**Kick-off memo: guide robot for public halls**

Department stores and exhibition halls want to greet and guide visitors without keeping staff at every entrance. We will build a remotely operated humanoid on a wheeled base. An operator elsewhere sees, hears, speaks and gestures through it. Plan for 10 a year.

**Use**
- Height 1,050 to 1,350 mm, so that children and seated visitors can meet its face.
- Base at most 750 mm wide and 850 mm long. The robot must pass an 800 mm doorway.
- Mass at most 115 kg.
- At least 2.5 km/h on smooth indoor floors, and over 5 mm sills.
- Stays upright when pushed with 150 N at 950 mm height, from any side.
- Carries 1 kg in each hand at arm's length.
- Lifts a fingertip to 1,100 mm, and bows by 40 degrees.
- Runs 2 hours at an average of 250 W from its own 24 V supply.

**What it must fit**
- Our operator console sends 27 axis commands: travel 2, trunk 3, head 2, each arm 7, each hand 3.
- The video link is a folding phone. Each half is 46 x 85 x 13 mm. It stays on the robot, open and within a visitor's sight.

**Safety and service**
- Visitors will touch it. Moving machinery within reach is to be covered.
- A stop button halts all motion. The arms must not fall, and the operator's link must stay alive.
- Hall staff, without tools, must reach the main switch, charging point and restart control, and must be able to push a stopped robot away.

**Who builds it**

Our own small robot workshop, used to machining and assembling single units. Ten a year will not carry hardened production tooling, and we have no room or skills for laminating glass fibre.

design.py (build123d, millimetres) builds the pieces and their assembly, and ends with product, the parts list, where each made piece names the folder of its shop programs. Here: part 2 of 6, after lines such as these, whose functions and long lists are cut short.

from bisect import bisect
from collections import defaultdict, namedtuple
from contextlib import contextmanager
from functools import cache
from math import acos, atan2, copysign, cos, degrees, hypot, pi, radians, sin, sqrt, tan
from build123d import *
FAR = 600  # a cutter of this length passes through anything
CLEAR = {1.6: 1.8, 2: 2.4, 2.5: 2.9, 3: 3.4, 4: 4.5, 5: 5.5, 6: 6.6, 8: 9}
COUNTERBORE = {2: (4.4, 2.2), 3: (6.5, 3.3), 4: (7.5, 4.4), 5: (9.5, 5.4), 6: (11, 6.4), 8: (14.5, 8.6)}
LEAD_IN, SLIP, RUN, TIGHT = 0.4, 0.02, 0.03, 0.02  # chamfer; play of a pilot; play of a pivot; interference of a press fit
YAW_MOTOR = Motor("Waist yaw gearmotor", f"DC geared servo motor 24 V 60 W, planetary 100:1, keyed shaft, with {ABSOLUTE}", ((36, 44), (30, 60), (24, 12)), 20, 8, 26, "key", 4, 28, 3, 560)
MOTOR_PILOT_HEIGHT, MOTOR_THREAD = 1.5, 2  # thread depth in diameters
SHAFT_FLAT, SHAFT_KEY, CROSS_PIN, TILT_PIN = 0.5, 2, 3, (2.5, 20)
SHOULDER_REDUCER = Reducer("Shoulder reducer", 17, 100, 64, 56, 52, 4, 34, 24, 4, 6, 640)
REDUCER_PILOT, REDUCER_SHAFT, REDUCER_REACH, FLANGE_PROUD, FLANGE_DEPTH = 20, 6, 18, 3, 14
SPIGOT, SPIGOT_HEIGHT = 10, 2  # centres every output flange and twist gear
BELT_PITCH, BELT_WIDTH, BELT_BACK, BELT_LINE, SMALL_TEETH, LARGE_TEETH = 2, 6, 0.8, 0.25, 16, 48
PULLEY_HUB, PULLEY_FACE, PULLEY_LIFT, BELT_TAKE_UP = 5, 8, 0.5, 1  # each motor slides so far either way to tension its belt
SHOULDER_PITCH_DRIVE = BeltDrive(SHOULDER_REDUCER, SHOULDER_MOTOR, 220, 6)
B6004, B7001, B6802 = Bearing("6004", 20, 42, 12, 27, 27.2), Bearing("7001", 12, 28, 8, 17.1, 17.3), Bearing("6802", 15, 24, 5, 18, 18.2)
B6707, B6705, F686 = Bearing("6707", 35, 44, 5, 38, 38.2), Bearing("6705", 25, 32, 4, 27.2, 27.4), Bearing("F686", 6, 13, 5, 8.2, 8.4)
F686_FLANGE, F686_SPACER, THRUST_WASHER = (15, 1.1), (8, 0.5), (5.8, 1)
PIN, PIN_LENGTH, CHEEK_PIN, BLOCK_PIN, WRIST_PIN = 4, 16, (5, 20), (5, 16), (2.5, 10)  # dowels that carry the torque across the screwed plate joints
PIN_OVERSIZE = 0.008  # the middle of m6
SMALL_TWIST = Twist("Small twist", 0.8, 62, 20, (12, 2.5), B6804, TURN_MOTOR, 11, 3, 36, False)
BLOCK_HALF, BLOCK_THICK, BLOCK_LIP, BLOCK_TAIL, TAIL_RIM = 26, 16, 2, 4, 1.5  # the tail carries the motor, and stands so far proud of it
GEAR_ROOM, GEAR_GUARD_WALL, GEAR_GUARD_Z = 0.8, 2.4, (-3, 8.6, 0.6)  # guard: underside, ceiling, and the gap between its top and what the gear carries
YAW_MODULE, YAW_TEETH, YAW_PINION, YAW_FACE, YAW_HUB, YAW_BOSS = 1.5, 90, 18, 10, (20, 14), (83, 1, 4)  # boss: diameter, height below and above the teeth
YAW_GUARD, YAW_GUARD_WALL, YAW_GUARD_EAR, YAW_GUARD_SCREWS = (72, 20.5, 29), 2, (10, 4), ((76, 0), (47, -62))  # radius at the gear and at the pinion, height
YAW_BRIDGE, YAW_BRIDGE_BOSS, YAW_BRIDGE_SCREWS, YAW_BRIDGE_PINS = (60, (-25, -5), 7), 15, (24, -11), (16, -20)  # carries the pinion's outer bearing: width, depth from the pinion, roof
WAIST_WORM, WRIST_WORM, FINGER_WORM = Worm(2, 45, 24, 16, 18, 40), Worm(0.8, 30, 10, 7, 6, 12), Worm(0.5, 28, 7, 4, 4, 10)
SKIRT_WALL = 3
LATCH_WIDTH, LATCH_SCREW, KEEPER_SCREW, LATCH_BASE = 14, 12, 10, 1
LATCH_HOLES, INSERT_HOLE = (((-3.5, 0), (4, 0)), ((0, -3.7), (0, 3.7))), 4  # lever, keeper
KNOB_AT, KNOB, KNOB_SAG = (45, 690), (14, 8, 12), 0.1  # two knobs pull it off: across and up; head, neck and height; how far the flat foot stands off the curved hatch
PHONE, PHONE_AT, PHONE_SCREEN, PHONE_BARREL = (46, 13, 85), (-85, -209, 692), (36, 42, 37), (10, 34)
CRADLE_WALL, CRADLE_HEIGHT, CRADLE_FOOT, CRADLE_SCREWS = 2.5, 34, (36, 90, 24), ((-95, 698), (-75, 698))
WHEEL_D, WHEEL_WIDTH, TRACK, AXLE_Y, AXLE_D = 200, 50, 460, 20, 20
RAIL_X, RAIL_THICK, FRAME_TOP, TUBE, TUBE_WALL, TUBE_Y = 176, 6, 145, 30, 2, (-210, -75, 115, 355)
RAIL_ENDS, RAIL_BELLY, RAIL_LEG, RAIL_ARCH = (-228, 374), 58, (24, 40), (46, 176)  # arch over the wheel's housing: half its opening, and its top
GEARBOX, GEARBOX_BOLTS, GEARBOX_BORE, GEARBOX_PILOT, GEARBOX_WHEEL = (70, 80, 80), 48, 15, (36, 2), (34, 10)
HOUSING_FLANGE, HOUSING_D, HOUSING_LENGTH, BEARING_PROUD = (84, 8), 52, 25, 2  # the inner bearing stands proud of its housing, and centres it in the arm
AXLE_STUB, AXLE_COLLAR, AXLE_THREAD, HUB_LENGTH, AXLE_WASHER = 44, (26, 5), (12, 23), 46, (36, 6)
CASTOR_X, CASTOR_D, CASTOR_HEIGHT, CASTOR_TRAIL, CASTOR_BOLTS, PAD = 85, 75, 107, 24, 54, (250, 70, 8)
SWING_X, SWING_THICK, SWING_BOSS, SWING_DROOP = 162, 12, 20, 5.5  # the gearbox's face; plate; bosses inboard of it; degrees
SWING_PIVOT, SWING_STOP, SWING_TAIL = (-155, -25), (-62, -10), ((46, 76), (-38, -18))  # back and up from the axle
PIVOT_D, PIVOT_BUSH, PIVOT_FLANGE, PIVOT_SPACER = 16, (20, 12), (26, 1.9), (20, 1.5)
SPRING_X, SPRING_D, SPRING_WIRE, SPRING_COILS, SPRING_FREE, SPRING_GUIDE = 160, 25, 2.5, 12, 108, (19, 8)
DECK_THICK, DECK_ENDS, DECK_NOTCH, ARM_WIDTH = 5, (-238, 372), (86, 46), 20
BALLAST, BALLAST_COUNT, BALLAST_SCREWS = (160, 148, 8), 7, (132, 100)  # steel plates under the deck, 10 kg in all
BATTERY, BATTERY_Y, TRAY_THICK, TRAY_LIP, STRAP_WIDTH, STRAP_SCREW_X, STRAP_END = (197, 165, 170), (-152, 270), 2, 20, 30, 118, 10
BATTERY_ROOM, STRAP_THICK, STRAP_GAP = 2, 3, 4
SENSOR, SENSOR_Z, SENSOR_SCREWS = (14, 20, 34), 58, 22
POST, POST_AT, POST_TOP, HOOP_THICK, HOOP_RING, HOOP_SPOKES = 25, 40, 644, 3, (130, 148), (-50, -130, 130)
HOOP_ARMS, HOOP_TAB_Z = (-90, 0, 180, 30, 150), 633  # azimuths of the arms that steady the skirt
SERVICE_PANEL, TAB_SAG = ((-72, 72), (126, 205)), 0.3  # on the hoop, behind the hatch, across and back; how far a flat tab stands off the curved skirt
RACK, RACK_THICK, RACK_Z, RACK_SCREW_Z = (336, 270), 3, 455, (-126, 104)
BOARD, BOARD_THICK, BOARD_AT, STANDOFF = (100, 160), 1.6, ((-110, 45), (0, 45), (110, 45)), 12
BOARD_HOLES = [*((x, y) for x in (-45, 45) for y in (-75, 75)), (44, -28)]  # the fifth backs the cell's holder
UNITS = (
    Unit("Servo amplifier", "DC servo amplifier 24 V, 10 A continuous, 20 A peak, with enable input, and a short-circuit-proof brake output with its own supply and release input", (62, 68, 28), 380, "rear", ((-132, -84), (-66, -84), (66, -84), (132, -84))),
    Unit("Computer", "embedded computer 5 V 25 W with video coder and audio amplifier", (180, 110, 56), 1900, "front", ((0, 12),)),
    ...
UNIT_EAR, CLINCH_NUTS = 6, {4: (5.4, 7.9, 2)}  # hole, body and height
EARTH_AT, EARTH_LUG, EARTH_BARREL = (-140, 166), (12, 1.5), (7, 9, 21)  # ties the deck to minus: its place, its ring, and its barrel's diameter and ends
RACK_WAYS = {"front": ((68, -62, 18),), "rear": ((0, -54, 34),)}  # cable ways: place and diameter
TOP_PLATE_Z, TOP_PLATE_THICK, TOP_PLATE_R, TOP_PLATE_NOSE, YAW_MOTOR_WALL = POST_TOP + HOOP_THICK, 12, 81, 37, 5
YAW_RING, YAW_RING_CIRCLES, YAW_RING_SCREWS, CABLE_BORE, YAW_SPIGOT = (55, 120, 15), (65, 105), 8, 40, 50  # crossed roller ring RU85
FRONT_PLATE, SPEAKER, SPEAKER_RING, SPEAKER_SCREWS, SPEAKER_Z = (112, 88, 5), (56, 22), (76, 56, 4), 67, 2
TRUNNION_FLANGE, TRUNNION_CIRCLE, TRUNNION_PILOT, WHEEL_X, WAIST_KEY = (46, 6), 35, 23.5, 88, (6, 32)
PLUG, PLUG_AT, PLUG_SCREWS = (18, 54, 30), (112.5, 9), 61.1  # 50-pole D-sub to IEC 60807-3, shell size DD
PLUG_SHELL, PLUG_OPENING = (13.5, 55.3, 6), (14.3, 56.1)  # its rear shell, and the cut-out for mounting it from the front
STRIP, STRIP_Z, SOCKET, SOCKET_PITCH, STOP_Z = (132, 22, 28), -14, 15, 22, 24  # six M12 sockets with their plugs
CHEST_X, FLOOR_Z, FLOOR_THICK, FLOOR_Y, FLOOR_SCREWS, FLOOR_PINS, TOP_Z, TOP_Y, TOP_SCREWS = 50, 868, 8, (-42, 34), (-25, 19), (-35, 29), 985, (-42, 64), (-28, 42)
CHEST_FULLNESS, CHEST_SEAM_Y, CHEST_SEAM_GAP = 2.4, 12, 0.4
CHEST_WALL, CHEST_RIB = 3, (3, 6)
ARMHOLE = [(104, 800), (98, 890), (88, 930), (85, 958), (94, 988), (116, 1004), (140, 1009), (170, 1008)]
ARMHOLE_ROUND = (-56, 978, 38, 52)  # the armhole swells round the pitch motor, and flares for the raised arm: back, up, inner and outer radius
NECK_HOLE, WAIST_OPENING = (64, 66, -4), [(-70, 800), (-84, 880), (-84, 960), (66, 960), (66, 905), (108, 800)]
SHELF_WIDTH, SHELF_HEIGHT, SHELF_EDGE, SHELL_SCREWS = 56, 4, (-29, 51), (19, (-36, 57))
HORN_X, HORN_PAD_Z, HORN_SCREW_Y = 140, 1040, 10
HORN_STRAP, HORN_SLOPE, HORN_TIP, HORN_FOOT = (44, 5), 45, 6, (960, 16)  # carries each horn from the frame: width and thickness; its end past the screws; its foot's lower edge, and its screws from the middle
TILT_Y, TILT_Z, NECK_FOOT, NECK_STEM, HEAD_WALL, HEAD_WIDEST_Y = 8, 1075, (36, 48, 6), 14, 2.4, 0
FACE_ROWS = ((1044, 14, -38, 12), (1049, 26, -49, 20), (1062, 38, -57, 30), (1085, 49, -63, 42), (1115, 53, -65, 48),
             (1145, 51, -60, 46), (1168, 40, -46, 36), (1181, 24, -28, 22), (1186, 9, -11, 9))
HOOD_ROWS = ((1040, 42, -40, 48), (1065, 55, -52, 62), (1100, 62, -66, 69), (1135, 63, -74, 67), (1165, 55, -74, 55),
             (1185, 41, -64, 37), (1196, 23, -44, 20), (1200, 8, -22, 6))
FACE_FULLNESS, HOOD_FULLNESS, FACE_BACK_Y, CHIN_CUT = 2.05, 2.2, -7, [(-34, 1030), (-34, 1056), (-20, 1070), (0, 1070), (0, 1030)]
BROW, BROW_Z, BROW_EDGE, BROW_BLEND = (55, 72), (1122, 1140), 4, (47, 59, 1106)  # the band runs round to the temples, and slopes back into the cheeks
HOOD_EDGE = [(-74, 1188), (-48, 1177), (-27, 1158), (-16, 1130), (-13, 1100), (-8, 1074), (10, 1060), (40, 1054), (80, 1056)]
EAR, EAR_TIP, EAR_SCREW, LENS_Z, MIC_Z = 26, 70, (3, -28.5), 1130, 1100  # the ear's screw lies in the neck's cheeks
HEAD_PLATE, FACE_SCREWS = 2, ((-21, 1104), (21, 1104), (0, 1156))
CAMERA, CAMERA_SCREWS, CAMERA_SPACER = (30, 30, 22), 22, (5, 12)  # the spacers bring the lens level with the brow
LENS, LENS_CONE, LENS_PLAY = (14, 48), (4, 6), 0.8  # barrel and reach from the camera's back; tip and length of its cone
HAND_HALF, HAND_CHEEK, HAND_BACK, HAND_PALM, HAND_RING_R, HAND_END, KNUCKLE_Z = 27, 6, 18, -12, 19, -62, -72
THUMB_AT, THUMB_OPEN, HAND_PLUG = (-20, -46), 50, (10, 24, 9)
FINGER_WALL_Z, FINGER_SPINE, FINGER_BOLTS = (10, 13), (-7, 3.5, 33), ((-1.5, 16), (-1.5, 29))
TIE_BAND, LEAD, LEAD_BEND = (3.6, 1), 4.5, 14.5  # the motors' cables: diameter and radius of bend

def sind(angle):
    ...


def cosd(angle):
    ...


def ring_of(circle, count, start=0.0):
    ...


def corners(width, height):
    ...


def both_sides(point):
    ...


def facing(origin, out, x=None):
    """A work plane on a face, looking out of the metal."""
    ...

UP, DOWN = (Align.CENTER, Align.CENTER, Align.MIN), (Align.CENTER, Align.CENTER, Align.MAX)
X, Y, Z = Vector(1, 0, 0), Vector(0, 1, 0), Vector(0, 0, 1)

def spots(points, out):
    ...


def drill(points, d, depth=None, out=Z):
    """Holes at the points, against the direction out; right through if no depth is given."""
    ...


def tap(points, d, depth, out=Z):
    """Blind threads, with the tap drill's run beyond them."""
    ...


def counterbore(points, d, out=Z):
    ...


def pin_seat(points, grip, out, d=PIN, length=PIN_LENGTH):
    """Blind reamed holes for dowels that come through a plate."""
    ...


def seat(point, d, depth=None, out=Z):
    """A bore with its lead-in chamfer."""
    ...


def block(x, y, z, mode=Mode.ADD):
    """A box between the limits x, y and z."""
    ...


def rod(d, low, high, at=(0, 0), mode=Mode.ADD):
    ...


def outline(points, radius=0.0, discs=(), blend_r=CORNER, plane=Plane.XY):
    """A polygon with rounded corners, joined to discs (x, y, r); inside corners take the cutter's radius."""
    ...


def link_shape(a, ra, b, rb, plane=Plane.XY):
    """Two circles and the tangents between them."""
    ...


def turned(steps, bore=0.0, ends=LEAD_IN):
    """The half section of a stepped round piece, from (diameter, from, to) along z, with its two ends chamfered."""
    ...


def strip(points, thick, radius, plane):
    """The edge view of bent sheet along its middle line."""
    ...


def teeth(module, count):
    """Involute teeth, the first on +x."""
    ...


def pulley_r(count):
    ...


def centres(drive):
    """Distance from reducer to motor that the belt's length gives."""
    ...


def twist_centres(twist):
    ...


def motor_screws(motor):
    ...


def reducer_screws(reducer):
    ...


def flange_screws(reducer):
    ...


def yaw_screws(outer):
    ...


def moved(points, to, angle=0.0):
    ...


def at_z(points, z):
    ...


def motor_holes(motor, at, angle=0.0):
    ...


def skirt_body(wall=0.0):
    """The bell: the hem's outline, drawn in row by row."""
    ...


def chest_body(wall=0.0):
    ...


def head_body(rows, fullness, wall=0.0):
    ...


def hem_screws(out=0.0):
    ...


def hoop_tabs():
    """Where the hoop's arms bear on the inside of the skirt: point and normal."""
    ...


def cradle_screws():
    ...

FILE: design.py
def make_latch():
    with BuildPart() as part:
        block((-8, 8), (-LATCH_WIDTH / 2, LATCH_WIDTH / 2), (0, LATCH_BASE))
        for side in (1, -1):
            block((-8, 8), (side * 5.5, side * LATCH_WIDTH / 2), (0, 9))
            block((4, LATCH_SCREW + 6.6), (side * 5.5, side * LATCH_WIDTH / 2), (5, 6.5))
        block((LATCH_SCREW + 5.2, LATCH_SCREW + 6.6), (-LATCH_WIDTH / 2, LATCH_WIDTH / 2), (5, 6.5))
        extrude(outline([(-6.8, 7.5), (-6.8, 9), (-14, 9), (-20, 6), (-19.4, 4.8), (-13.6, 7.5)], blend_r=0, plane=Plane.XZ), amount=LATCH_WIDTH / 2, both=True)
        drill(LATCH_HOLES[0], CLEAR[3])
    return part.part


def make_latch_keeper():
    with BuildPart() as part:
        block((-5, 7.5), (-LATCH_WIDTH / 2, LATCH_WIDTH / 2), (0, LATCH_BASE))
        block((6, 7.5), (-4, 4), (0, 10))
        block((3.8, 7.5), (-4, 4), (8.6, 10))
        drill(LATCH_HOLES[1], CLEAR[3])
    return part.part


def make_hatch_knob():
    head, neck, high = KNOB
    with BuildPart() as part:
        rod(neck, 0, high - 5)
        rod(head, high - 5, high)
        fillet(part.edges().filter_by(GeomType.CIRCLE).group_by(SortBy.RADIUS)[-1], 2)
        drill([(0, 0, 0)], 3, 7, -Z)
    return part.part


PHONE_HINGE = Vector(0, -PHONE[1] / 2, PHONE[2])


def phone_half(plane):
    """A slab behind its face."""
    width, thick, height = PHONE
    with BuildSketch(plane) as sketch:
        with Locations((0, height / 2)):
            RectangleRounded(width, height, 5)
    extrude(sketch.sketch, amount=-thick)


def make_phone():
    with BuildPart() as part:
        phone_half(Plane.XZ.offset(PHONE[1] / 2))
        with spots([PHONE_HINGE], X):
            Cylinder(PHONE_BARREL[0] / 2, PHONE_BARREL[1])
    return part.part


def make_phone_lid():
    with BuildPart() as part:
        phone_half(Plane.XZ)
        with spots([(0, 0, 0)], X):
            Cylinder(PHONE_BARREL[0] / 2 + 0.1, PHONE_BARREL[1] + 0.2, mode=Mode.SUBTRACT)
        add(make_phone_screen(), mode=Mode.SUBTRACT)
    return part.part


def make_phone_screen():
    wide, high, low = PHONE_SCREEN
    with BuildPart() as part:
        block((-wide / 2, wide / 2), (0, 1), (low, low + high))
    return part.part


def make_phone_cradle():
    """An upright pocket, on a foot that stands off the skirt."""
    half, deep, (wide, long, high) = PHONE[0] / 2 + 0.3, PHONE[1] / 2 + 0.3, CRADLE_FOOT
    with BuildPart() as pocket:
        block((-half - CRADLE_WALL, half + CRADLE_WALL), (-deep - CRADLE_WALL, deep + CRADLE_WALL), (-CRADLE_WALL, CRADLE_HEIGHT))
        fillet(pocket.edges().filter_by(Axis.Z), CRADLE_WALL)
        block((-wide / 2, wide / 2), (deep, long), (-CRADLE_WALL, high - CRADLE_WALL))
        block((-half, half), (-deep, deep), (0, FAR), Mode.SUBTRACT)
        block((CRADLE_WALL - wide / 2, wide / 2 - CRADLE_WALL), (deep + CRADLE_WALL, long / 2), (-FAR, high - 2 * CRADLE_WALL), Mode.SUBTRACT)
    with BuildPart() as part:
        add(pocket.part.moved(Pos(PHONE_AT)))
        add(skirt_body(), mode=Mode.SUBTRACT)
        for point, normal in cradle_screws():
            drill([point], 2.3, SKIRT_WALL + 8, -normal)
    return part.part


# ---------------------------------------------------------------- chest shells and head
def horn_screws(front):
    return [(side * HORN_X, CHEST_SEAM_Y + (-HORN_SCREW_Y if front else HORN_SCREW_Y), HORN_PAD_Z + 6) for side in (1, -1)]


def shell_screws(front):
    return [(side * SHELL_SCREWS[0], SHELL_SCREWS[1][not front]) for side in (1, -1)]


@cache
def chest_shell(front):
    way = -1 if front else 1
    with BuildPart() as inside:  # the rib, the shelf that rests on the frame, and a pad in each horn
        block((-CHEST_RIB[0], CHEST_RIB[0]), (way * NECK_HOLE[0], way * FAR), (0, 3 * FAR))
        add(chest_body(CHEST_WALL).moved(Pos(0, -way * CHEST_RIB[1], 0)), mode=Mode.SUBTRACT)
        block((-SHELF_WIDTH / 2, SHELF_WIDTH / 2), (SHELF_EDGE[not front], way * FAR), (TOP_Z, TOP_Z + SHELF_HEIGHT))
        rod(2 * (gear_rooms(SMALL_TWIST)[1] + GEAR_GUARD_WALL + 1), TOP_Z, TOP_Z + SHELF_HEIGHT, (0, TILT_Y + twist_centres(SMALL_TWIST)), Mode.SUBTRACT)  # room for the neck's gear guard
        for side in (1, -1):
            block((side * HORN_X - 8, side * HORN_X + 8), (CHEST_SEAM_Y - 20, CHEST_SEAM_Y + 20), (HORN_PAD_Z, HORN_PAD_Z + 30))
    with BuildPart() as room:
        add(chest_body(CHEST_WALL))
        add(inside.part, mode=Mode.SUBTRACT)
    with BuildPart() as part:
        add(chest_body())
        add(room.part, mode=Mode.SUBTRACT)
        with BuildSketch(Plane.XZ):
            with BuildLine():
                Spline(*ARMHOLE)
                Polyline(ARMHOLE[-1], (FAR, ARMHOLE[-1][1]), (FAR, ARMHOLE[0][1]), ARMHOLE[0])
            make_face()
            mirror(about=Plane.YZ)
        extrude(amount=FAR, both=True, mode=Mode.SUBTRACT)
        for side in (1, -1):
            with spots([(side * ARMHOLE[3][0], *ARMHOLE_ROUND[:2])], X * side):
                Cone(*ARMHOLE_ROUND[2:], ARMHOLE[-1][0] - ARMHOLE[3][0], align=UP, mode=Mode.SUBTRACT)
        with BuildSketch(Plane.XY.offset(TOP_Z + 2 * SHELF_HEIGHT)):
            with Locations((0, NECK_HOLE[2])):
                Ellipse(*NECK_HOLE[:2])
        extrude(amount=FAR, mode=Mode.SUBTRACT)
        extrude(outline(WAIST_OPENING, plane=Plane.YZ), amount=FAR, both=True, mode=Mode.SUBTRACT)
        block((-FAR, FAR), (CHEST_SEAM_Y + way * CHEST_SEAM_GAP / 2, -way * FAR), (0, 3 * FAR), Mode.SUBTRACT)
        drill(at_z(shell_screws(front), TOP_Z + 2 * SHELF_HEIGHT), CLEAR[4], 3 * SHELF_HEIGHT)
        drill(horn_screws(front), CLEAR[3], 12)
        drill(horn_screws(front), COUNTERBORE[3][0], 20, -Z)
    return part.part


def shell_half(front, side):
    shell = chest_shell(front)
    with BuildPart() as part:
        add(shell)
        split(bisect_by=Plane.YZ, keep=Keep.TOP if side > 0 else Keep.BOTTOM)
    return part.part


def make_left_chest_shell():
    return shell_half(True, 1)


def make_right_chest_shell():
    return shell_half(True, -1)


def make_left_back_shell():
    return shell_half(False, 1)


def make_right_back_shell():
    return shell_half(False, -1)


def horn_foot_screws():
    return [CHEST_SEAM_Y + side * HORN_FOOT[1] for side in (1, -1)]


def horn_strap_line():
    """From the horn's tip inward, down the slope, and down the chest's side."""
    middle, knee = -HORN_STRAP[1] / 2, TOP_Z + 8 - HORN_PAD_Z
    leg = HORN_X - CHEST_X - SHOULDER_PITCH_DRIVE.plate + middle
    return [(-HORN_TIP, middle), (leg - (middle - knee) / tan(radians(HORN_SLOPE)), middle), (leg, knee), (leg, HORN_FOOT[0] - HORN_PAD_Z)]


def make_horn_strap():
    """Ties the two shells together under a horn's pads, and carries a hand that leans there down to the frame."""
    (wide, thick), line = HORN_STRAP, horn_strap_line()
    with BuildPart() as part:
        extrude(strip(line, thick, thick, Plane.XZ), amount=wide / 2, both=True)
        drill([(0, -HORN_SCREW_Y), (0, HORN_SCREW_Y)], 3)
        drill([(line[-1][0], y - CHEST_SEAM_Y, TOP_Z - BLOCK_THICK / 2 - HORN_PAD_Z) for y in horn_foot_screws()], CLEAR[4], out=X)
    return part.part


HEAD_PLATE_Y = TILT_Y - HAND_BACK - HEAD_PLATE  # its front face


def lens(play=0.0):
    """The pinhole lens along z, from the camera's back; with play, the room that it needs."""
    (barrel, reach), (tip, cone) = LENS, LENS_CONE
    with BuildPart() as part:
        with BuildSketch(Plane.XZ):
            Polygon((0, CAMERA[2]), (barrel / 2 + play, CAMERA[2]), (barrel / 2 + play, reach - cone), (tip / 2 + play, reach), *[(tip / 2 + play, reach + play)] * bool(play), (0, reach + play), align=None)
        revolve(axis=Axis.Z)
    return part.part


def make_face_shell():
    lens_room = lens(LENS_PLAY)
    with BuildPart() as brow:
        with BuildSketch(Plane.XY.offset(BROW_Z[0])):
            Ellipse(*BROW)
        extrude(amount=BROW_Z[1] - BROW_Z[0])
        fillet(brow.edges().filter_by(GeomType.ELLIPSE).group_by(Axis.Z)[-1], BROW_EDGE)
        loft([Plane.XY.offset(z) * Face(Wire([Edge.make_ellipse(deep, wide)])).rotate(Axis.Z, 90) for wide, deep, z in (BROW_BLEND, (*BROW, BROW_Z[0]))], ruled=True)
    with BuildPart() as room:
        add(head_body(FACE_ROWS, FACE_FULLNESS, HEAD_WALL))
        drill([(x, HEAD_PLATE_Y, z) for x, z in FACE_SCREWS], 9, FAR, Y)  # leaves three bosses
    with BuildPart() as part:
        add(head_body(FACE_ROWS, FACE_FULLNESS))
        add(brow.part)
        add(room.part, mode=Mode.SUBTRACT)
        block((-FAR, FAR), (FACE_BACK_Y, FAR), (0, 3 * FAR), Mode.SUBTRACT)
        extrude(outline(CHIN_CUT, plane=Plane.YZ), amount=FAR, both=True, mode=Mode.SUBTRACT)
        with spots([(0, HEAD_PLATE_Y - CAMERA_SPACER[1], LENS_Z)], -Y):
            add(lens_room, mode=Mode.SUBTRACT)
        drill([(x, HEAD_PLATE_Y, z) for x, z in FACE_SCREWS], 4, 8, Y)
    return part.part


def digit_bolts(thumb):
    """Where a finger base's two bolts lie: across and along the hand."""
    if thumb:
        return moved([(-x, z) for x, z in FINGER_BOLTS], THUMB_AT, -THUMB_OPEN)
    return moved(FINGER_BOLTS, (0, KNUCKLE_Z))


EAR_Y, EAR_Z = TILT_Y - EAR_SCREW[0], TILT_Z - EAR_SCREW[1]


def make_hood():
    cheek = HAND_HALF + HAND_CHEEK
    with BuildPart() as room:
        add(head_body(HOOD_ROWS, HOOD_FULLNESS, HEAD_WALL))
        for side in (1, -1):
            drill([(side * cheek, EAR_Y, EAR_Z)], 11, FAR, -X * side)  # leaves a boss behind each ear
    with BuildPart() as part:
        add(head_body(HOOD_ROWS, HOOD_FULLNESS))
        for side in (1, -1):
            with Locations(facing((side * EAR_TIP, EAR_Y, EAR_Z), X * side)):
                Cone(EAR / 2 + 3, EAR / 2 - 5, 12, align=DOWN)
        add(room.part, mode=Mode.SUBTRACT)
        with BuildSketch(Plane.YZ):
            with BuildLine():
                Spline(*HOOD_EDGE)
                Polyline(HOOD_EDGE[-1], (HOOD_EDGE[-1][0], 1000), (-100, 1000), (-100, HOOD_EDGE[0][1]), HOOD_EDGE[0])
            make_face()
        extrude(amount=FAR, both=True, mode=Mode.SUBTRACT)
        drill([(0, EAR_Y, EAR_Z)], CLEAR[3], out=X)
        for side in (1, -1):
            drill([(side * (cheek + 5), EAR_Y, EAR_Z)], COUNTERBORE[3][0], FAR, -X * side)
    return part.part


# ---------------------------------------------------------------- standard and bought parts
# head diameter, head height, socket across flats
HEADS = {"ISO4762": {1.6: (3, 1.6, 1.5), 2: (3.8, 2, 1.5), 2.5: (4.5, 2.5, 2), 3: (5.5, 3, 2.5), 4: (7, 4, 3), 5: (8.5, 5, 4), 6: (10, 6, 5), 8: (13, 8, 6)},
         "ISO7380": {2.5: (4.7, 1.4, 1.5), 3: (5.7, 1.65, 2), 4: (7.6, 2.2, 2.5), 5: (9.5, 2.75, 3), 6: (10.5, 3.3, 4)},
         "TAPPING": {2.9: (5.5, 2.4, 1.8)}}
SCREW_NAMES = {"ISO4762": "Cap screw M", "ISO7380": "Button screw M", "ISO4026": "Set screw M", "TAPPING": "Tapping screw "}
CAP, BUTTON, GRUB, TAPPING = SCREW_NAMES


def make_screw(standard, d, length):
    head, high, socket = HEADS[standard][d] if standard != GRUB else (d, 0, d / 2)
    tip = 0.12 * d
    crown = {CAP: [(head / 2, 0.9 * high), (head / 2 - 0.1 * high, high)], GRUB: []}.get(standard, [(head / 2, 0.15 * high), (0.43 * head, 0.55 * high), (0.27 * head, high)])
    with BuildPart() as part:
        with BuildSketch(Plane.XZ):
            Polygon((0, -length), (d / 2 - tip, -length), (d / 2, tip - length), (d / 2, 0), *([(head / 2, 0)] if high else []), *crown, (0, high), align=None)
        revolve(axis=Axis.Z)
        with BuildSketch(Plane.XY.offset(high)):
            RegularPolygon(socket / 2, 6, major_radius=False)
        extrude(amount=-0.55 * (high or d), mode=Mode.SUBTRACT)
    return part.part


def make_dowel(d, length):
    """Ground to m6; that makes the wrist's pin tight in its bearings."""
    with BuildPart() as part:
        revolve(turned([(d + (PIN_OVERSIZE if d == F686.bore else 0), 0, length)], ends=d / 10), Axis.Z)
    return part.part


def make_sleeve(outside, bore, low, high):
    """Insert, standoff, spacer or washer."""
    with BuildPart() as part:
        revolve(turned([(outside, low, high)], bore, 0), Axis.Z)
    return part.part


def make_disc(d, thick):
    with BuildPart() as part:
        rod(d, 0, thick)
    return part.part


def make_nut(d, across, high):
    with BuildPart() as part:
        with BuildSketch():
            RegularPolygon(across / 2, 6, major_radius=False)
            Circle(d / 2, mode=Mode.SUBTRACT)
        extrude(amount=high)
    return part.part


def make_grommet(hole, thick):
    with BuildPart() as part:
        revolve(turned([(hole + 1.2, -1.5, 0), (hole, 0, thick), (hole + 4, thick, thick + 1.5)], hole - 4), Axis.Z)
    return part.part


def make_clinch_nut(d):
    hole, body, high = CLINCH_NUTS[d]
    with BuildPart() as part:
        revolve(turned([(hole, -0.9, 0), (body, 0, high)], d, 0), Axis.Z)
    return part.part


def make_cable_tie(tie):
    """Drawn tight round a motor and the cables that lie on its +x side."""
    (wide, thick), motor, bundle = TIE_BAND, tie.motor.stages[0][0] / 2, tie.leads * LEAD / 2 + 0.1
    at = (motor + LEAD / 2, 0)
    with BuildPart() as part:
        extrude(link_shape((0, 0), motor + thick, at, bundle + thick), amount=wide / 2, both=True)
        block((at[0], at[0] + bundle + 4), (-2.5, 2.5), (-2.5, 2.5))
        extrude(link_shape((0, 0), motor, at, bundle), amount=wide, both=True, mode=Mode.SUBTRACT)
    return part.part


def make_lock_nut():
    with BuildPart() as part:
        add(make_nut(12, 18, 10.8))
        revolve(turned([(16.9, 10.8, 14.4)], 12, 0), Axis.Z)
        chamfer(part.edges().group_by(Axis.Z)[-1].sort_by(SortBy.RADIUS)[-1], 1.2)
    return part.part


def make_key(width, length):
    """Parallel key to DIN 6885 A, along z, with its underside on x = 0."""
    with BuildPart() as part:
        with BuildSketch(Plane.YZ):
            SlotOverall(length, width, rotation=90)
        extrude(amount=width)
    return part.part


KEY_SEAT = {2: 1.2, 5: 3, 6: 3.5}  # depth in the shaft, DIN 6885


def key_floor(shaft, width):
    return shaft / 2 - KEY_SEAT[width]


def cut_keyseat(shaft, width, length, z):
    with BuildSketch(Plane.YZ.offset(key_floor(shaft, width))) as sketch:
        with Locations((0, z)):
            SlotOverall(length, width - TIGHT, rotation=90)
    extrude(sketch.sketch, amount=shaft, mode=Mode.SUBTRACT)


def cut_keyway(shaft, width):
    block((0, key_floor(shaft, width) + width + 0.3), (-width / 2, width / 2), (-FAR, FAR), Mode.SUBTRACT)


def make_bearing_ring(bearing, outer):
    """A flange lies below z = 0, within the bearing's width."""
    low = -F686_FLANGE[1] if bearing is F686 else 0
    with BuildPart() as part:
        if outer:
            revolve(turned([(F686_FLANGE[0], low, 0)] * bool(low) + [(bearing.d, 0, low + bearing.width)], bearing.outer, 0.3), Axis.Z)
        else:
            revolve(turned([(bearing.inner, low, low + bearing.width)], bearing.bore, 0), Axis.Z)
            chamfer(part.edges().filter_by(GeomType.CIRCLE).sort_by(SortBy.RADIUS)[:2], 0.3)
    return part.part


def make_motor_case(motor):
    with BuildPart() as part:
        z = 0
        for d, length in motor.stages:
            revolve(turned([(d, z - length, z)], ends=d / 60), Axis.Z)
            z -= length
        rod(motor.pilot, 0, MOTOR_PILOT_HEIGHT)
        rod(motor.shaft + 0.1, -motor.stages[0][1] / 2, FAR, mode=Mode.SUBTRACT)
        drill(motor_screws(motor), motor.screw, MOTOR_THREAD * motor.screw)
    return part.part


def make_motor_shaft(motor):
    start = MOTOR_PILOT_HEIGHT + 1
    with BuildPart() as part:
        revolve(turned([(motor.shaft, 0.1 - motor.stages[0][1] / 2, motor.reach)], ends=0.3), Axis.Z)
        if motor.hold == "key":
            low, high = motor.place or (start, motor.reach - 0.5)
            add(make_key(SHAFT_KEY, high - low).moved(Pos(key_floor(motor.shaft, SHAFT_KEY), 0, (low + high) / 2)))
        elif motor.hold == "pin":
            drill([(0, 0, motor.place[1])], motor.place[0], out=X)
        else:
            block((motor.shaft / 2 - SHAFT_FLAT, FAR), (-FAR, FAR), motor.place or (start, FAR), Mode.SUBTRACT)
    return part.part


def make_reducer_housing(reducer):
    """Circular spline with the crossed roller bearing's outer ring; the input side lies on z = 0."""
    top = reducer.length - FLANGE_PROUD
    with BuildPart() as part:
        revolve(turned([(reducer.d, 0, top * 0.55), (reducer.d - 1.5, top * 0.55, top * 0.6), (reducer.d, top * 0.6, top)], ends=0.8), Axis.Z)
        rod(REDUCER_PILOT, -MOTOR_PILOT_HEIGHT, 0)
        rod(reducer.flange + 0.2, reducer.length - FLANGE_DEPTH, FAR, mode=Mode.SUBTRACT)
        drill([(0, 0)], REDUCER_SHAFT + 0.1)
        drill(reducer_screws(reducer), reducer.screw, MOTOR_THREAD * reducer.screw + 2, -Z)
    return part.part


def make_reducer_flange(reducer):
    """Flexspline's output flange; its face lies on z = 0."""
    with BuildPart() as part:
        revolve(turned([(reducer.flange, 0.1 - FLANGE_DEPTH, 0), (SPIGOT, 0, SPIGOT_HEIGHT)]), Axis.Z)
        drill(flange_screws(reducer), reducer.flange_screw, FLANGE_DEPTH - 2)
    return part.part


def make_reducer_input(reducer):
    """Wave generator's shaft."""
    reach = REDUCER_REACH + (0 if reducer is SHOULDER_REDUCER else 3)
    with BuildPart() as part:
        revolve(turned([(REDUCER_SHAFT, -reach, reducer.length - FLANGE_DEPTH - 0.4)], ends=0.3), Axis.Z)
        block((REDUCER_SHAFT / 2 - SHAFT_FLAT, FAR), (-FAR, FAR), (-FAR, -MOTOR_PILOT_HEIGHT - 1), Mode.SUBTRACT)
    return part.part


def pulley_hub(count):
    return 13 if count == SMALL_TEETH else 16


def make_pulley(count, bore):
    """Timing pulley with its hub on z = 0; the small one has flanges."""
    r, top = pulley_r(count), PULLEY_HUB + PULLEY_FACE
    with BuildPart() as part:
        with BuildSketch(Plane.XY.offset(PULLEY_HUB)):
            Circle(r)
            with PolarLocations(r, count):
                Rectangle(1.5, 1.1, mode=Mode.SUBTRACT)
        extrude(amount=PULLEY_FACE)
        rod(pulley_hub(count), 0, PULLEY_HUB + (0.6 if count == SMALL_TEETH else 0))
        if count == SMALL_TEETH:
            rod(pulley_hub(count), top - 0.6, top)
        drill([(0, 0)], bore + SLIP)
        drill([(FAR, 0, PULLEY_HUB / 2)], 3, FAR, X)
    return part.part


def make_belt(drive):
    large, small = pulley_r(LARGE_TEETH), pulley_r(SMALL_TEETH)  # its back without the teeth
    with BuildPart() as part:
        extrude(link_shape((0, 0), large + BELT_BACK, (centres(drive), 0), small + BELT_BACK), amount=BELT_WIDTH / 2, both=True)
        extrude(link_shape((0, 0), large, (centres(drive), 0), small), amount=BELT_WIDTH, both=True, mode=Mode.SUBTRACT)
    return part.part


def make_wheel_gearmotor():
    """Face on z = 0, motor along +x."""
    deep, wide, high = GEARBOX
    with BuildPart() as part:
        block((-high / 2, high / 2), (-wide / 2, wide / 2), (-deep, 0))
        fillet(part.edges().filter_by(Axis.Z), 6)
        x = high / 2
        for d, length in ((64, 112), (58, 30), (40, 16)):
            with Locations(facing((x, 0, -deep / 2), X)):
                Cylinder(d / 2, length, align=UP)
            x += length
        rod(GEARBOX_PILOT[0], 0, GEARBOX_PILOT[1])
        drill([(0, 0)], AXLE_COLLAR[0] + 0.2)
        rod(GEARBOX_WHEEL[0] + 0.2, (GEARBOX_WHEEL[1] - deep) / 2 + 0.1, -(GEARBOX_WHEEL[1] + deep) / 2 - 0.1, mode=Mode.SUBTRACT)
        drill(corners(GEARBOX_BOLTS, GEARBOX_BOLTS), 6, 14)
    return part.part


def make_wheel_gearmotor_output():
    with BuildPart() as part:
        revolve(turned([(AXLE_COLLAR[0], -GEARBOX[0], GEARBOX_PILOT[1])], GEARBOX_BORE + SLIP), Axis.Z)
        revolve(turned([(GEARBOX_WHEEL[0], -(GEARBOX_WHEEL[1] + GEARBOX[0]) / 2, (GEARBOX_WHEEL[1] - GEARBOX[0]) / 2)], GEARBOX_BORE + SLIP, 0), Axis.Z)
        cut_keyway(GEARBOX_BORE, 5)
    return part.part


TYRE_SEAT = WHEEL_D - 36
BEARING_AT = SWING_THICK - BEARING_PROUD  # along the axle from the gearbox's face
HUB_AT = BEARING_AT + 2 * B6004.width
WHEEL_AT = TRACK / 2 - SWING_X


def make_wheel_centre():
    low, high = WHEEL_AT - WHEEL_WIDTH / 2, WHEEL_AT + WHEEL_WIDTH / 2
    with BuildPart() as part:
        revolve(turned([(AXLE_COLLAR[0], HUB_AT, low), (44, low, HUB_AT + HUB_LENGTH)], AXLE_D + SLIP), Axis.Z)
        revolve(turned([(TYRE_SEAT - 2, WHEEL_AT - 5, WHEEL_AT + 5)], 40, 0), Axis.Z)
        revolve(turned([(TYRE_SEAT, low, high)], TYRE_SEAT - 14, 0), Axis.Z)
        drill(ring_of(98, 6), 30)
        cut_keyway(AXLE_D, 6)
    return part.part


def make_tyre():
    with BuildPart() as part:
        revolve(turned([(WHEEL_D, WHEEL_AT - WHEEL_WIDTH / 2, WHEEL_AT + WHEEL_WIDTH / 2)], TYRE_SEAT, 0), Axis.Z)
        fillet(part.edges().filter_by(GeomType.CIRCLE).sort_by(SortBy.RADIUS)[-2:], 9)
    return part.part


def make_castor_plate():
    with BuildPart() as part:
        with BuildSketch():
            RectangleRounded(CASTOR_BOLTS + 16, CASTOR_BOLTS + 16, 6)
        extrude(amount=-3)
        rod(44, -10, -3), rod(12, -14.1, -10), rod(18, -16, -14.1)
        drill(corners(CASTOR_BOLTS, CASTOR_BOLTS), CLEAR[6])
    return part.part


CASTOR_DROP = CASTOR_D / 2 - CASTOR_HEIGHT


def make_castor_fork():
    with BuildPart() as part:
        extrude(outline([(-20, -10.1), (22, -10.1), (CASTOR_TRAIL + 10, CASTOR_DROP - 8), (CASTOR_TRAIL - 10, CASTOR_DROP - 8), (-20, -22)], 2, plane=Plane.YZ), amount=17, both=True)
        block((-14, 14), (-FAR, FAR), (-FAR, -14), Mode.SUBTRACT)
        with Locations(facing((0, CASTOR_TRAIL, CASTOR_DROP), X)):
            Cylinder(4, 34)
        drill([(0, 0)], 12.1, 20)
    return part.part


def make_castor_wheel():
    with BuildPart() as part:
        revolve(turned([(CASTOR_D, -13.8, 13.8)], 8.1, 4), Axis.Z)
    return part.part


TERMINALS, POLE_TOP, FUSE = ((-80, -62), (80, -62)), BATTERY[2] + 7, (26, 22, 24)  # minus, plus; the fuse's distance from its pole, width and height


def make_battery():
    with BuildPart() as part:
        Box(*BATTERY, align=UP)
        fillet(part.edges().filter_by(Axis.Z), 5)
        chamfer(part.edges().group_by(Axis.Z)[-1] + part.edges().group_by(Axis.Z)[0], 2)
        for at in TERMINALS:
            rod(14, BATTERY[2], POLE_TOP, at)
        drill([(*TERMINALS[1], POLE_TOP)], 6, 12)
    return part.part


def make_terminal_fuse():
    """A covered cube fuse on a bar that is screwed to the plus pole; the lead leaves from its top."""
    reach, side, high = FUSE
    with BuildPart() as part:
        extrude(link_shape((0, 0), 9, (-reach, 0), 9), amount=2)
        block((-reach - side / 2, side / 2 - reach), (-side / 2, side / 2), (0, high))
        drill([(0, 0)], CLEAR[6])
    return part.part


def make_earth_lug():
    (ring, thick), (d, near, far) = EARTH_LUG, EARTH_BARREL
    with BuildPart() as part:
        extrude(link_shape((0, 0), ring / 2, (0, -near), d / 2 - 0.5), amount=thick)
        with spots([(0, -near, d / 2 + 0.2)], -Y):
            Cylinder(d / 2, far - near, align=UP)
        drill([(0, 0)], CLEAR[6])
    return part.part


def make_foam_pad(size):
    with BuildPart() as part:
        Box(*size, align=UP)
    return part.part


def unit_screws(unit):
    return [(0, side * (unit.size[1] / 2 + UNIT_EAR)) for side in (1, -1)]


def make_unit(unit):
    wide, high, deep = unit.size
    with BuildPart() as part:
        Box(wide, high, deep, align=UP)
        block((-10, 10), (-high / 2 - 2 * UNIT_EAR, high / 2 + 2 * UNIT_EAR), (0, 2))
        if wide >= 50:
            with Locations((0, 0, deep)), GridLocations(8, 0, int(wide / 8) - 1, 1):
                Box(4, high, 8, mode=Mode.SUBTRACT)
        if unit.neck:
            rod(unit.neck, -8, 0)
            if "switch" in unit.name:
                block((-3, 3), (1 - unit.neck / 2, unit.neck / 2 - 1), (-18, -8))
            elif "button" in unit.name:
                rod(unit.neck - 4, -11, -8)
            else:
                drill([(0, 0, -8)], unit.neck - 5, 16, -Z)
        drill(unit_screws(unit), CLEAR[4])
    return part.part

def make_range_sensor():
    with BuildPart() as part:
        Box(*SENSOR[1:], SENSOR[0], align=UP)
        with Locations(facing((-SENSOR[1] / 2, -10, SENSOR[0] / 2), -X)):
            Cylinder(5.5, 3, align=UP)
        drill([(0, -SENSOR_SCREWS / 2), (0, SENSOR_SCREWS / 2)], 3)
    return part.part


YAW_RING_SPLIT = sum(YAW_RING_CIRCLES) / 2


def make_yaw_outer_ring():
    with BuildPart() as part:
        revolve(turned([(YAW_RING[1], 0, YAW_RING[2])], YAW_RING_SPLIT + 0.2), Axis.Z)
        counterbore(at_z(yaw_screws(outer=True), YAW_RING[2]), 5)
    return part.part


def make_yaw_inner_ring():
    with BuildPart() as part:
        revolve(turned([(YAW_RING_SPLIT, 0, YAW_RING[2])], YAW_RING[0]), Axis.Z)
        drill(yaw_screws(outer=False), 5)
    return part.part


ENCODER = (40, 14, 50)


def make_pitch_sensor():
    with BuildPart() as part:
        rod(ENCODER[0], 0, ENCODER[1])
        extrude(link_shape((0, 0), 14, (ENCODER[2] / 2, 0), 5), amount=2)
        extrude(link_shape((0, 0), 14, (-ENCODER[2] / 2, 0), 5), amount=2)
        drill([(0, 0)], 28.2), drill(ring_of(ENCODER[2], 2), CLEAR[3])
    return part.part


def make_pitch_sensor_rotor():
    with BuildPart() as part:
        revolve(turned([(28, 0.5, ENCODER[1])], WAIST_WORM.bore + SLIP), Axis.Z)
        cut_keyway(WAIST_WORM.bore, WAIST_KEY[0])
    return part.part


def make_speaker():
    d, deep = SPEAKER
    with BuildPart() as part:
        with BuildSketch(Plane.XZ):
            Polygon((0, -deep), (15, -deep), (15, -12), (d / 2 - 1, -2), (d / 2 - 1, 0), (d / 2 + 2, 0), (d / 2 + 2, 1.5), (d / 2 - 3, 1.5), (8, -6), (5, -3.5), (0, -3), align=None)
        revolve(axis=Axis.Z)
    return part.part


def make_plug(size, screws, screw=3):
    """A multi-pole connector with its hood, on a flange that is long in y."""
    with BuildPart() as part:
        Box(*size, align=UP)
        chamfer(part.edges().group_by(Axis.Z)[-1], 2)
        block((-size[0] / 2, size[0] / 2), (-screws / 2 - 3.5, screws / 2 + 3.5), (0, 2))
        drill([(0, -screws / 2), (0, screws / 2)], CLEAR[screw])
    return part.part


def make_arm_plug():
    with BuildPart() as part:
        add(make_plug(PLUG, PLUG_SCREWS))
        with BuildSketch():
            RectangleRounded(*PLUG_SHELL[:2], 2.5)
        extrude(amount=-PLUG_SHELL[2])
    return part.part


def make_connector_strip():
    with BuildPart() as part:
        add(make_plug((STRIP[1], STRIP[0], 5), STRIP[0] + 10))
        with GridLocations(0, SOCKET_PITCH, 1, 6):
            Cylinder(SOCKET / 2, STRIP[2], align=UP)
        chamfer(part.edges().group_by(Axis.Z)[-1], 2)
    return part.part


def make_stop_button():
    with BuildPart() as part:
        revolve(turned([(15, -30, -12), (16, -12, 0), (21, 0, 5), (10, 5, 9), (26, 9, 17)], ends=2), Axis.Z)
    return part.part


def make_camera():
    barrel = lens()
    with BuildPart() as part:
        Box(*CAMERA, align=UP)
        add(barrel)
        drill([(-CAMERA_SCREWS / 2, 0), (CAMERA_SCREWS / 2, 0)], 2.5, 7, -Z)
    return part.part


def make_microphone():
    with BuildPart() as part:
        revolve(turned([(6, -HEAD_PLATE, 0), (10, 0, 8)], ends=0.3), Axis.Z)
    return part.part


# ---------------------------------------------------------------- chassis and column
AXLE_Z = WHEEL_D / 2
SENSOR_Y = RAIL_ENDS[0] + RAIL_LEG[0] / 2
DECK_TOP = FRAME_TOP + DECK_THICK
CASTOR_Y = (TUBE_Y[0], TUBE_Y[-1])
PIVOT_AT, STOP_AT = moved([SWING_PIVOT, SWING_STOP], (AXLE_Y, AXLE_Z))
SPRING_Y, SPRING_FOOT = AXLE_Y + sum(SWING_TAIL[0]) / 2, AXLE_Z + SWING_TAIL[1][1]
SPRING_FITTED = FRAME_TOP - SPRING_FOOT


def make_side_rail():
    (front, rear), low, (leg, foot), (half, top), crown = RAIL_ENDS, FRAME_TOP - TUBE - 8, RAIL_LEG, RAIL_ARCH, AXLE_Z + HOUSING_FLANGE[0] / 2
    arch = [(AXLE_Y - half, crown - 22), (AXLE_Y - half + 22, crown), (AXLE_Y + half - 22, crown), (AXLE_Y + half, crown - 22)]
    with BuildPart() as part:
        extrude(outline([(front, FRAME_TOP), (front, foot), (front + leg, foot), (front + leg, low), (PIVOT_AT[0] - 30, low), (PIVOT_AT[0] - 16, RAIL_BELLY), (AXLE_Y - half, RAIL_BELLY), *arch,
                         (AXLE_Y + half, low), (rear, low), (rear, FRAME_TOP), (AXLE_Y + half + 24, FRAME_TOP), (AXLE_Y + half - 6, top), (AXLE_Y - half + 6, top), (AXLE_Y - half - 24, FRAME_TOP)], 3),
                amount=RAIL_THICK / 2, both=True)
        drill([PIVOT_AT], CLEAR[8])
        head, (y, z) = HEADS[CAP][8][0], STOP_AT
        lowest = moved([(y - PIVOT_AT[0], z - PIVOT_AT[1])], PIVOT_AT, -SWING_DROOP)[0][1] - head / 2  # the stop screw's head lands here
        extrude(outline([(y - 9, lowest), (y + 10, lowest), (y + 10, z + 9), (y - 9, z + 9)], 3), amount=FAR, both=True, mode=Mode.SUBTRACT)
        drill([(SENSOR_Y, SENSOR_Z + side * SENSOR_SCREWS / 2) for side in (1, -1)], CLEAR[3])
    return part.part


def swing_arm(side):
    """Round the axle, with x to the rear and y up; the gearbox's face is z = 0, and the wheel of the left one lies toward +z."""
    (px, py), ((near, far), (under, top)), boss = SWING_PIVOT, SWING_TAIL, PIVOT_FLANGE[0] / 2 + 5
    with BuildPart() as part:
        extrude(outline([(px, py - boss + 2), (0, -24), (0, under), (far, under), (far, top), (0, top), (0, 18), (px, py + boss - 2)], 2, [(0, 0, HOUSING_FLANGE[0] / 2 + 2), (px, py, boss)], 5.5), amount=SWING_THICK)
        rod(2 * boss, -SWING_BOSS, 0, SWING_PIVOT)
        extrude(outline([(near, under), (far, under), (far, top), (near, top)], 2), amount=-SWING_BOSS)
        drill([SWING_PIVOT], PIVOT_BUSH[0] - TIGHT)
        seat((0, 0, 0), GEARBOX_PILOT[0] + SLIP, SWING_THICK, -Z)
        seat((0, 0, SWING_THICK), B6004.d, BEARING_PROUD)
        drill(corners(GEARBOX_BOLTS, GEARBOX_BOLTS), CLEAR[6]), drill([SWING_STOP], 8)
        tap([((near + far) / 2, top, SPRING_X - SWING_X)], 5, 10, Y)
        if side < 0:
            mirror(about=Plane.YZ, mode=Mode.REPLACE)
    return part.part


def make_left_swing_arm():
    return swing_arm(1)


def make_right_swing_arm():
    return swing_arm(-1)


def make_pivot_shaft():
    with BuildPart() as part:
        rod(PIVOT_D, -RAIL_X, RAIL_X)
        for side in (1, -1):
            tap([(0, 0, side * RAIL_X)], 8, 17, Z * side)
    return part.part


PIVOT_SPACER_HALF = SWING_X - SWING_BOSS - PIVOT_FLANGE[1] - 0.1


def make_pivot_spacer():
    return make_sleeve(PIVOT_SPACER[0], PIVOT_SPACER[0] - 2 * PIVOT_SPACER[1], -PIVOT_SPACER_HALF, PIVOT_SPACER_HALF)


def make_pivot_bush():
    with BuildPart() as part:
        revolve(turned([(PIVOT_BUSH[0], -PIVOT_BUSH[1], 0), (PIVOT_FLANGE[0], 0, PIVOT_FLANGE[1])], PIVOT_D + 2 * RUN), Axis.Z)
    return part.part


def make_wheel_spring():
    return make_sleeve(SPRING_D, SPRING_D - 2 * SPRING_WIRE, 0, SPRING_FITTED)


def make_spring_guide():
    with BuildPart() as part:
        revolve(turned([(SPRING_GUIDE[0], 0, SPRING_GUIDE[1])], CLEAR[5]), Axis.Z)
    return part.part


def make_cross_tube():
    with BuildPart() as part:
        with BuildSketch(Plane.YZ):
            RectangleRounded(TUBE, TUBE, 2 * TUBE_WALL)
            RectangleRounded(TUBE - 2 * TUBE_WALL, TUBE - 2 * TUBE_WALL, TUBE_WALL, mode=Mode.SUBTRACT)
        extrude(amount=RAIL_X, both=True)
    return part.part


def make_castor_pad():
    with BuildPart() as part:
        with BuildSketch():
            RectangleRounded(*PAD[:2], 6)
        extrude(amount=PAD[2])
        for side in (1, -1):
            drill(moved(corners(CASTOR_BOLTS, CASTOR_BOLTS), (side * CASTOR_X, 0)), 6)
    return part.part


Tab = namedtuple("Tab", "corner out angle back leg hole screw")  # corner: of the middle line; angle: of the bend; leg, hole: from the corner


def tab_to(point, normal, z, thick, back, past, screw, sag):
    """An arm of a flat plate whose middle lies at z, with its end bent down to lie against the skirt at a point."""
    out = Vector(normal.X, normal.Y).normalized()
    down, middle = normal * normal.Z - Z, point - normal * (thick / 2 + sag)
    hole = (z - middle.Z) / -down.normalized().Z
    return Tab(middle - down.normalized() * hole, out, degrees(acos(down.normalized().dot(out))), back, hole + past, hole, screw)


def add_tab(tab, thick):
    side = Plane(tab.corner, x_dir=tab.out, z_dir=tab.out.cross(Z))
    down = tab.out * cosd(tab.angle) - Z * sind(tab.angle)
    extrude(strip([(-tab.back, 0), (0, 0), (tab.leg * cosd(tab.angle), -tab.leg * sind(tab.angle))], thick, thick, side), amount=ARM_WIDTH / 2, both=True)
    if tab.screw:
        normal = tab.out * sind(tab.angle) + Z * cosd(tab.angle)
        drill([tab.corner + down * tab.hole + normal * thick], tab.screw, 2 * thick, normal)


def deck_tabs():
    tabs = []
    for point, normal in hem_screws(-SKIRT_WALL):
        reach = max((abs(point.X) - RAIL_X) / max(abs(normal.X), 0.01), (point.Y - DECK_ENDS[normal.Y > 0]) / normal.Y)
        tabs.append(tab_to(point, normal, FRAME_TOP + DECK_THICK / 2, DECK_THICK, reach + 22, 8, 4, TAB_SAG))
    return tabs


def ballast_screws():
    return moved(corners(*BALLAST_SCREWS), (0, AXLE_Y))


def make_ballast_plate():
    """One of a stack that is centred on the drive axle; the large holes clear the heads of the column's screws."""
    with BuildPart() as part:
        with BuildSketch():
            RectangleRounded(*BALLAST[:2], 6)
        extrude(amount=BALLAST[2])
        drill(corners(*BALLAST_SCREWS), CLEAR[6])
        drill(moved(corners(2 * POST_AT, 2 * POST_AT), (0, -AXLE_Y)), 16)
    return part.part


def deck_plate():
    """The deck's flat middle, with notches for the wheel drives and windows under the batteries."""
    with BuildSketch() as sketch:
        with Locations((0, sum(DECK_ENDS) / 2)):
            RectangleRounded(2 * RAIL_X, DECK_ENDS[1] - DECK_ENDS[0], 12)
        with Locations((-RAIL_X, AXLE_Y), (RAIL_X, AXLE_Y)):
            RectangleRounded(2 * (RAIL_X - DECK_NOTCH[0]), 2 * DECK_NOTCH[1], 8, mode=Mode.SUBTRACT)
        with Locations((0, BATTERY_Y[0] + 22), (0, BATTERY_Y[1] - 22)):
            RectangleRounded(150, 60, 10, mode=Mode.SUBTRACT)
        with Locations(*corners(2 * POST_AT, 2 * POST_AT)):
            Circle(CLEAR[8] / 2, mode=Mode.SUBTRACT)
        with Locations(*[(side * STRAP_SCREW_X, y) for y in BATTERY_Y for side in (1, -1)], *both_sides((SPRING_X, SPRING_Y))):
            Circle(5 / 2, mode=Mode.SUBTRACT)
        with Locations(*moved(unit_places("deck"), (0, 0), 90)):
            Circle(4 / 2, mode=Mode.SUBTRACT)
        with Locations(EARTH_AT, *ballast_screws()):
            Circle(6 / 2, mode=Mode.SUBTRACT)
        Circle(CABLE_BORE / 2, mode=Mode.SUBTRACT)
    return sketch.sketch


def make_deck():
    with BuildPart() as part:
        extrude(Plane.XY.offset(FRAME_TOP) * deck_plate(), amount=DECK_THICK)
        for tab in deck_tabs():
            add_tab(tab, DECK_THICK)
    return part.part


def make_wheel_housing():
    with BuildPart() as part:
        revolve(turned([(HOUSING_FLANGE[0], 0, HOUSING_FLANGE[1]), (HOUSING_D, HOUSING_FLANGE[1], HOUSING_LENGTH)], B6004.d - 6), Axis.Z)
        seat((0, 0, 0), B6004.d, 2 * B6004.width - BEARING_PROUD, -Z)
        drill(corners(GEARBOX_BOLTS, GEARBOX_BOLTS), CLEAR[6])
    return part.part


AXLE_END = HUB_AT + HUB_LENGTH
AXLE_KEYS = ((GEARBOX_BORE, 5, 32, -AXLE_STUB / 2), (AXLE_D, 6, 32, HUB_AT + HUB_LENGTH / 2))  # shaft, width, length, middle


def make_axle():
    """Its two bearings alone locate it; the keyed stub is free to slide in the gearbox's hollow shaft."""
    collar = BEARING_AT - AXLE_COLLAR[1]
    with BuildPart() as part:
        revolve(turned([(GEARBOX_BORE, -AXLE_STUB, collar), (AXLE_COLLAR[0], collar, BEARING_AT), (AXLE_D, BEARING_AT, AXLE_END - 4),
                        (AXLE_THREAD[0] - 3, AXLE_END - 4, AXLE_END), (AXLE_THREAD[0], AXLE_END, AXLE_END + AXLE_THREAD[1])], ends=1), Axis.Z)
        for key in AXLE_KEYS:
            cut_keyseat(*key)
    return part.part


def make_axle_washer():
    with BuildPart() as part:
        revolve(turned([(AXLE_WASHER[0], 0, AXLE_WASHER[1])], AXLE_THREAD[0] + 0.5), Axis.Z)
    return part.part


def tray_line():
    half = BATTERY[1] / 2 + BATTERY_ROOM + TRAY_THICK / 2
    return [(-half, TRAY_LIP), (-half, TRAY_THICK / 2), (half, TRAY_THICK / 2), (half, TRAY_LIP)]


def strap_line():
    half, foot, top = BATTERY[0] / 2 + BATTERY_ROOM + STRAP_THICK / 2, STRAP_SCREW_X + STRAP_END, BATTERY[2] + STRAP_GAP + STRAP_THICK / 2
    return [(-foot, STRAP_THICK / 2), (-half, STRAP_THICK / 2), (-half, top), (half, top), (half, STRAP_THICK / 2), (foot, STRAP_THICK / 2)]


def make_battery_tray():
    with BuildPart() as part:
        extrude(strip(tray_line(), TRAY_THICK, TRAY_THICK, Plane.YZ), amount=STRAP_SCREW_X + STRAP_END, both=True)
        drill([(-STRAP_SCREW_X, 0), (STRAP_SCREW_X, 0)], CLEAR[5])
    return part.part


def make_battery_strap():
    with BuildPart() as part:
        extrude(strip(strap_line(), STRAP_THICK, STRAP_THICK, Plane.XZ), amount=STRAP_WIDTH / 2, both=True)
        drill([(-STRAP_SCREW_X, 0), (STRAP_SCREW_X, 0)], CLEAR[5])
    return part.part


def make_column_post():
    with BuildPart() as part:
        block((-POST / 2, POST / 2), (-POST / 2, POST / 2), (DECK_TOP, POST_TOP))
        tap([(0, 0, POST_TOP)], 8, 22)
        tap([(0, 0, DECK_TOP)], 8, 22, -Z)
        tap([(0, POST / 2, RACK_Z + z) for z in RACK_SCREW_Z], 5, 11, Y)
    return part.part


def hoop_arms():
    return [tab_to(point, normal, POST_TOP + HOOP_THICK / 2, HOOP_THICK, hypot(point.X, point.Y) - HOOP_RING[1] - 2 - (POST_TOP - HOOP_TAB_Z) * normal.Z / hypot(normal.X, normal.Y) + 9,
                   7, 0, 1) for point, normal in hoop_tabs()]


YAW_CENTRES = YAW_MODULE * (YAW_TEETH + YAW_PINION) / 2


def hoop_plate():
    """A ring on three spokes; the fourth quarter stays free for the waist pitch motor's swing."""
    with BuildSketch() as sketch:
        Circle(HOOP_RING[1])
        Circle(HOOP_RING[0], mode=Mode.SUBTRACT)
        RectangleRounded(2 * POST_AT + POST, 2 * POST_AT + POST, 8)
        for azimuth in HOOP_SPOKES:
            with PolarLocations(HOOP_RING[0] / 2 + 5, 1, azimuth):
                Rectangle(HOOP_RING[0], ARM_WIDTH + 4)
        with Locations(tuple(sum(ends) / 2 for ends in SERVICE_PANEL)):
            RectangleRounded(*(high - low for low, high in SERVICE_PANEL), 6)
        for unit in (unit for unit in UNITS if unit.rack == "hoop"):
            with Locations(*[(-x, y) for x, y in unit.places]):
                Circle(unit.neck / 2 + 0.5, mode=Mode.SUBTRACT)
        with Locations(*[(-x, y) for x, y in unit_places("hoop")]):
            Circle(CLINCH_NUTS[4][0] / 2, mode=Mode.SUBTRACT)
        Circle(CABLE_BORE / 2 + 4, mode=Mode.SUBTRACT)
        with Locations(*corners(2 * POST_AT, 2 * POST_AT)):
            Circle(CLEAR[8] / 2, mode=Mode.SUBTRACT)
    return sketch.sketch


def make_skirt_hoop():
    with BuildPart() as part:
        extrude(Plane.XY.offset(POST_TOP) * hoop_plate(), amount=HOOP_THICK)
        for tab in hoop_arms():
            add_tab(tab, HOOP_THICK)
    return part.part


def standoff_places():
    return [point for at in BOARD_AT for point in moved(BOARD_HOLES, at)]


def rack_screws():
    return [(side * POST_AT, z) for side in (1, -1) for z in RACK_SCREW_Z]


def unit_places(which):
    """The screws of all units on a rack."""
    return [point for unit in UNITS if unit.rack == which for at in unit.places for point in moved(unit_screws(unit), at)]


def rack(which):
    with BuildPart() as part:
        with BuildSketch():
            RectangleRounded(*RACK, 10)
        extrude(amount=RACK_THICK)
        drill(rack_screws(), CLEAR[5])
        drill(unit_places(which), CLINCH_NUTS[4][0])
        for x, y, d in RACK_WAYS[which]:
            drill([(x, y)], d)
        if which == "rear":
            drill(standoff_places(), 4.2)
    return part.part


def make_front_rack():
    return rack("front")


def make_rear_rack():
    return rack("rear")


def make_servo_board():
    with BuildPart() as part:
        with BuildSketch():
            Rectangle(*BOARD)
        extrude(amount=BOARD_THICK)
        drill(BOARD_HOLES, 3.2)
    return part.part


def make_top_plate():
    nose = (0, -YAW_CENTRES)
    with BuildPart() as part:
        extrude(link_shape((0, 0), TOP_PLATE_R, nose, TOP_PLATE_NOSE), amount=TOP_PLATE_THICK)
        seat((0, 0, 0), CABLE_BORE, out=-Z)
        drill(moved(both_sides(YAW_BRIDGE_SCREWS), nose), 5), drill(moved(both_sides(YAW_BRIDGE_PINS), nose), CHEEK_PIN[0] + SLIP)
        counterbore(at_z(corners(2 * POST_AT, 2 * POST_AT), TOP_PLATE_THICK), 8)
        drill([(0, 0, TOP_PLATE_THICK)], YAW_RING_SPLIT + 3, 1)  # relief under the ring that turns
        drill(yaw_screws(outer=True), 5)
        drill([(side * x, y) for x, y in YAW_GUARD_SCREWS for side in (1, -1)], 3)
        drill([nose], YAW_MOTOR.stages[0][0] + 1, TOP_PLATE_THICK - YAW_MOTOR_WALL, -Z)
        motor_holes(YAW_MOTOR, nose, 90)  # no screw lies under the gear
    return part.part


# ---------------------------------------------------------------- waist: plates and covers, and behind them the drives
def make_yaw_gear():
    low, high = -YAW_BOSS[1], YAW_FACE + YAW_BOSS[2]
    with BuildPart() as part:
        extrude(teeth(YAW_MODULE, YAW_TEETH), amount=YAW_FACE)
        revolve(turned([(YAW_RING[0] - SLIP, low - SPIGOT_HEIGHT, low), (YAW_BOSS[0], low, high), (YAW_SPIGOT, high, high + SPIGOT_HEIGHT)]), Axis.Z)
        drill([(0, 0)], CABLE_BORE)
        drill(yaw_screws(outer=False), CLEAR[5])
    return part.part


def pinion(module, count, face, hub, motor, screw, journal=()):
    """Hub on z = 0, a tooth gap on -x, the keyway on +x, and any set screw on +y."""
    with BuildPart() as part:
        extrude(Plane.XY.offset(hub[1]) * teeth(module, count).rotate(Axis.Z, 180 / count), amount=face)
        revolve(turned([(hub[0], 0, hub[1] + 1), *journal]), Axis.Z)
        drill([(0, 0)], motor.shaft + SLIP)
        if screw:
            drill([(0, FAR, hub[1] / 2)], screw, FAR, Y)
        cut_keyway(motor.shaft, SHAFT_KEY)
    return part.part


def make_yaw_pinion():
    """Its journal runs in the bridge, so that the gearhead carries under a quarter of the tooth force."""
    collar = YAW_HUB[1] + YAW_FACE + 1
    return pinion(YAW_MODULE, YAW_PINION, YAW_FACE, YAW_HUB, YAW_MOTOR, 5, [(B6802.inner - 0.4, YAW_HUB[1] + 1, collar), (B6802.bore, collar, collar + B6802.width)])


YAW_ROOF = YAW_RING[2] + YAW_BOSS[1] + YAW_FACE + 0.5  # the bridge's underside, from the top plate


def make_yaw_bridge():
    """Stands on the top plate, round the pinion's axis. Its boss is also the hard stop that the turntable's corners meet, 4 degrees past the range."""
    wide, (front, back), roof = YAW_BRIDGE
    with BuildPart() as part:
        extrude(outline([(-wide / 2, front), (wide / 2, front), (wide / 2, back), (-wide / 2, back)], 4, [(0, 0, YAW_BRIDGE_BOSS)], 5.5), amount=YAW_ROOF + roof)
        rod(2 * (YAW_GUARD[1] - YAW_GUARD_WALL) + 2, 0, YAW_ROOF, mode=Mode.SUBTRACT)
        drill([(0, 0)], B6802.d - 3)
        seat((0, 0, YAW_ROOF), B6802.d - TIGHT, B6802.width, -Z)
        drill(both_sides(YAW_BRIDGE_SCREWS), CLEAR[5])
        pin_seat(at_z(both_sides(YAW_BRIDGE_PINS), 0), TOP_PLATE_THICK, -Z, *CHEEK_PIN)
    return part.part
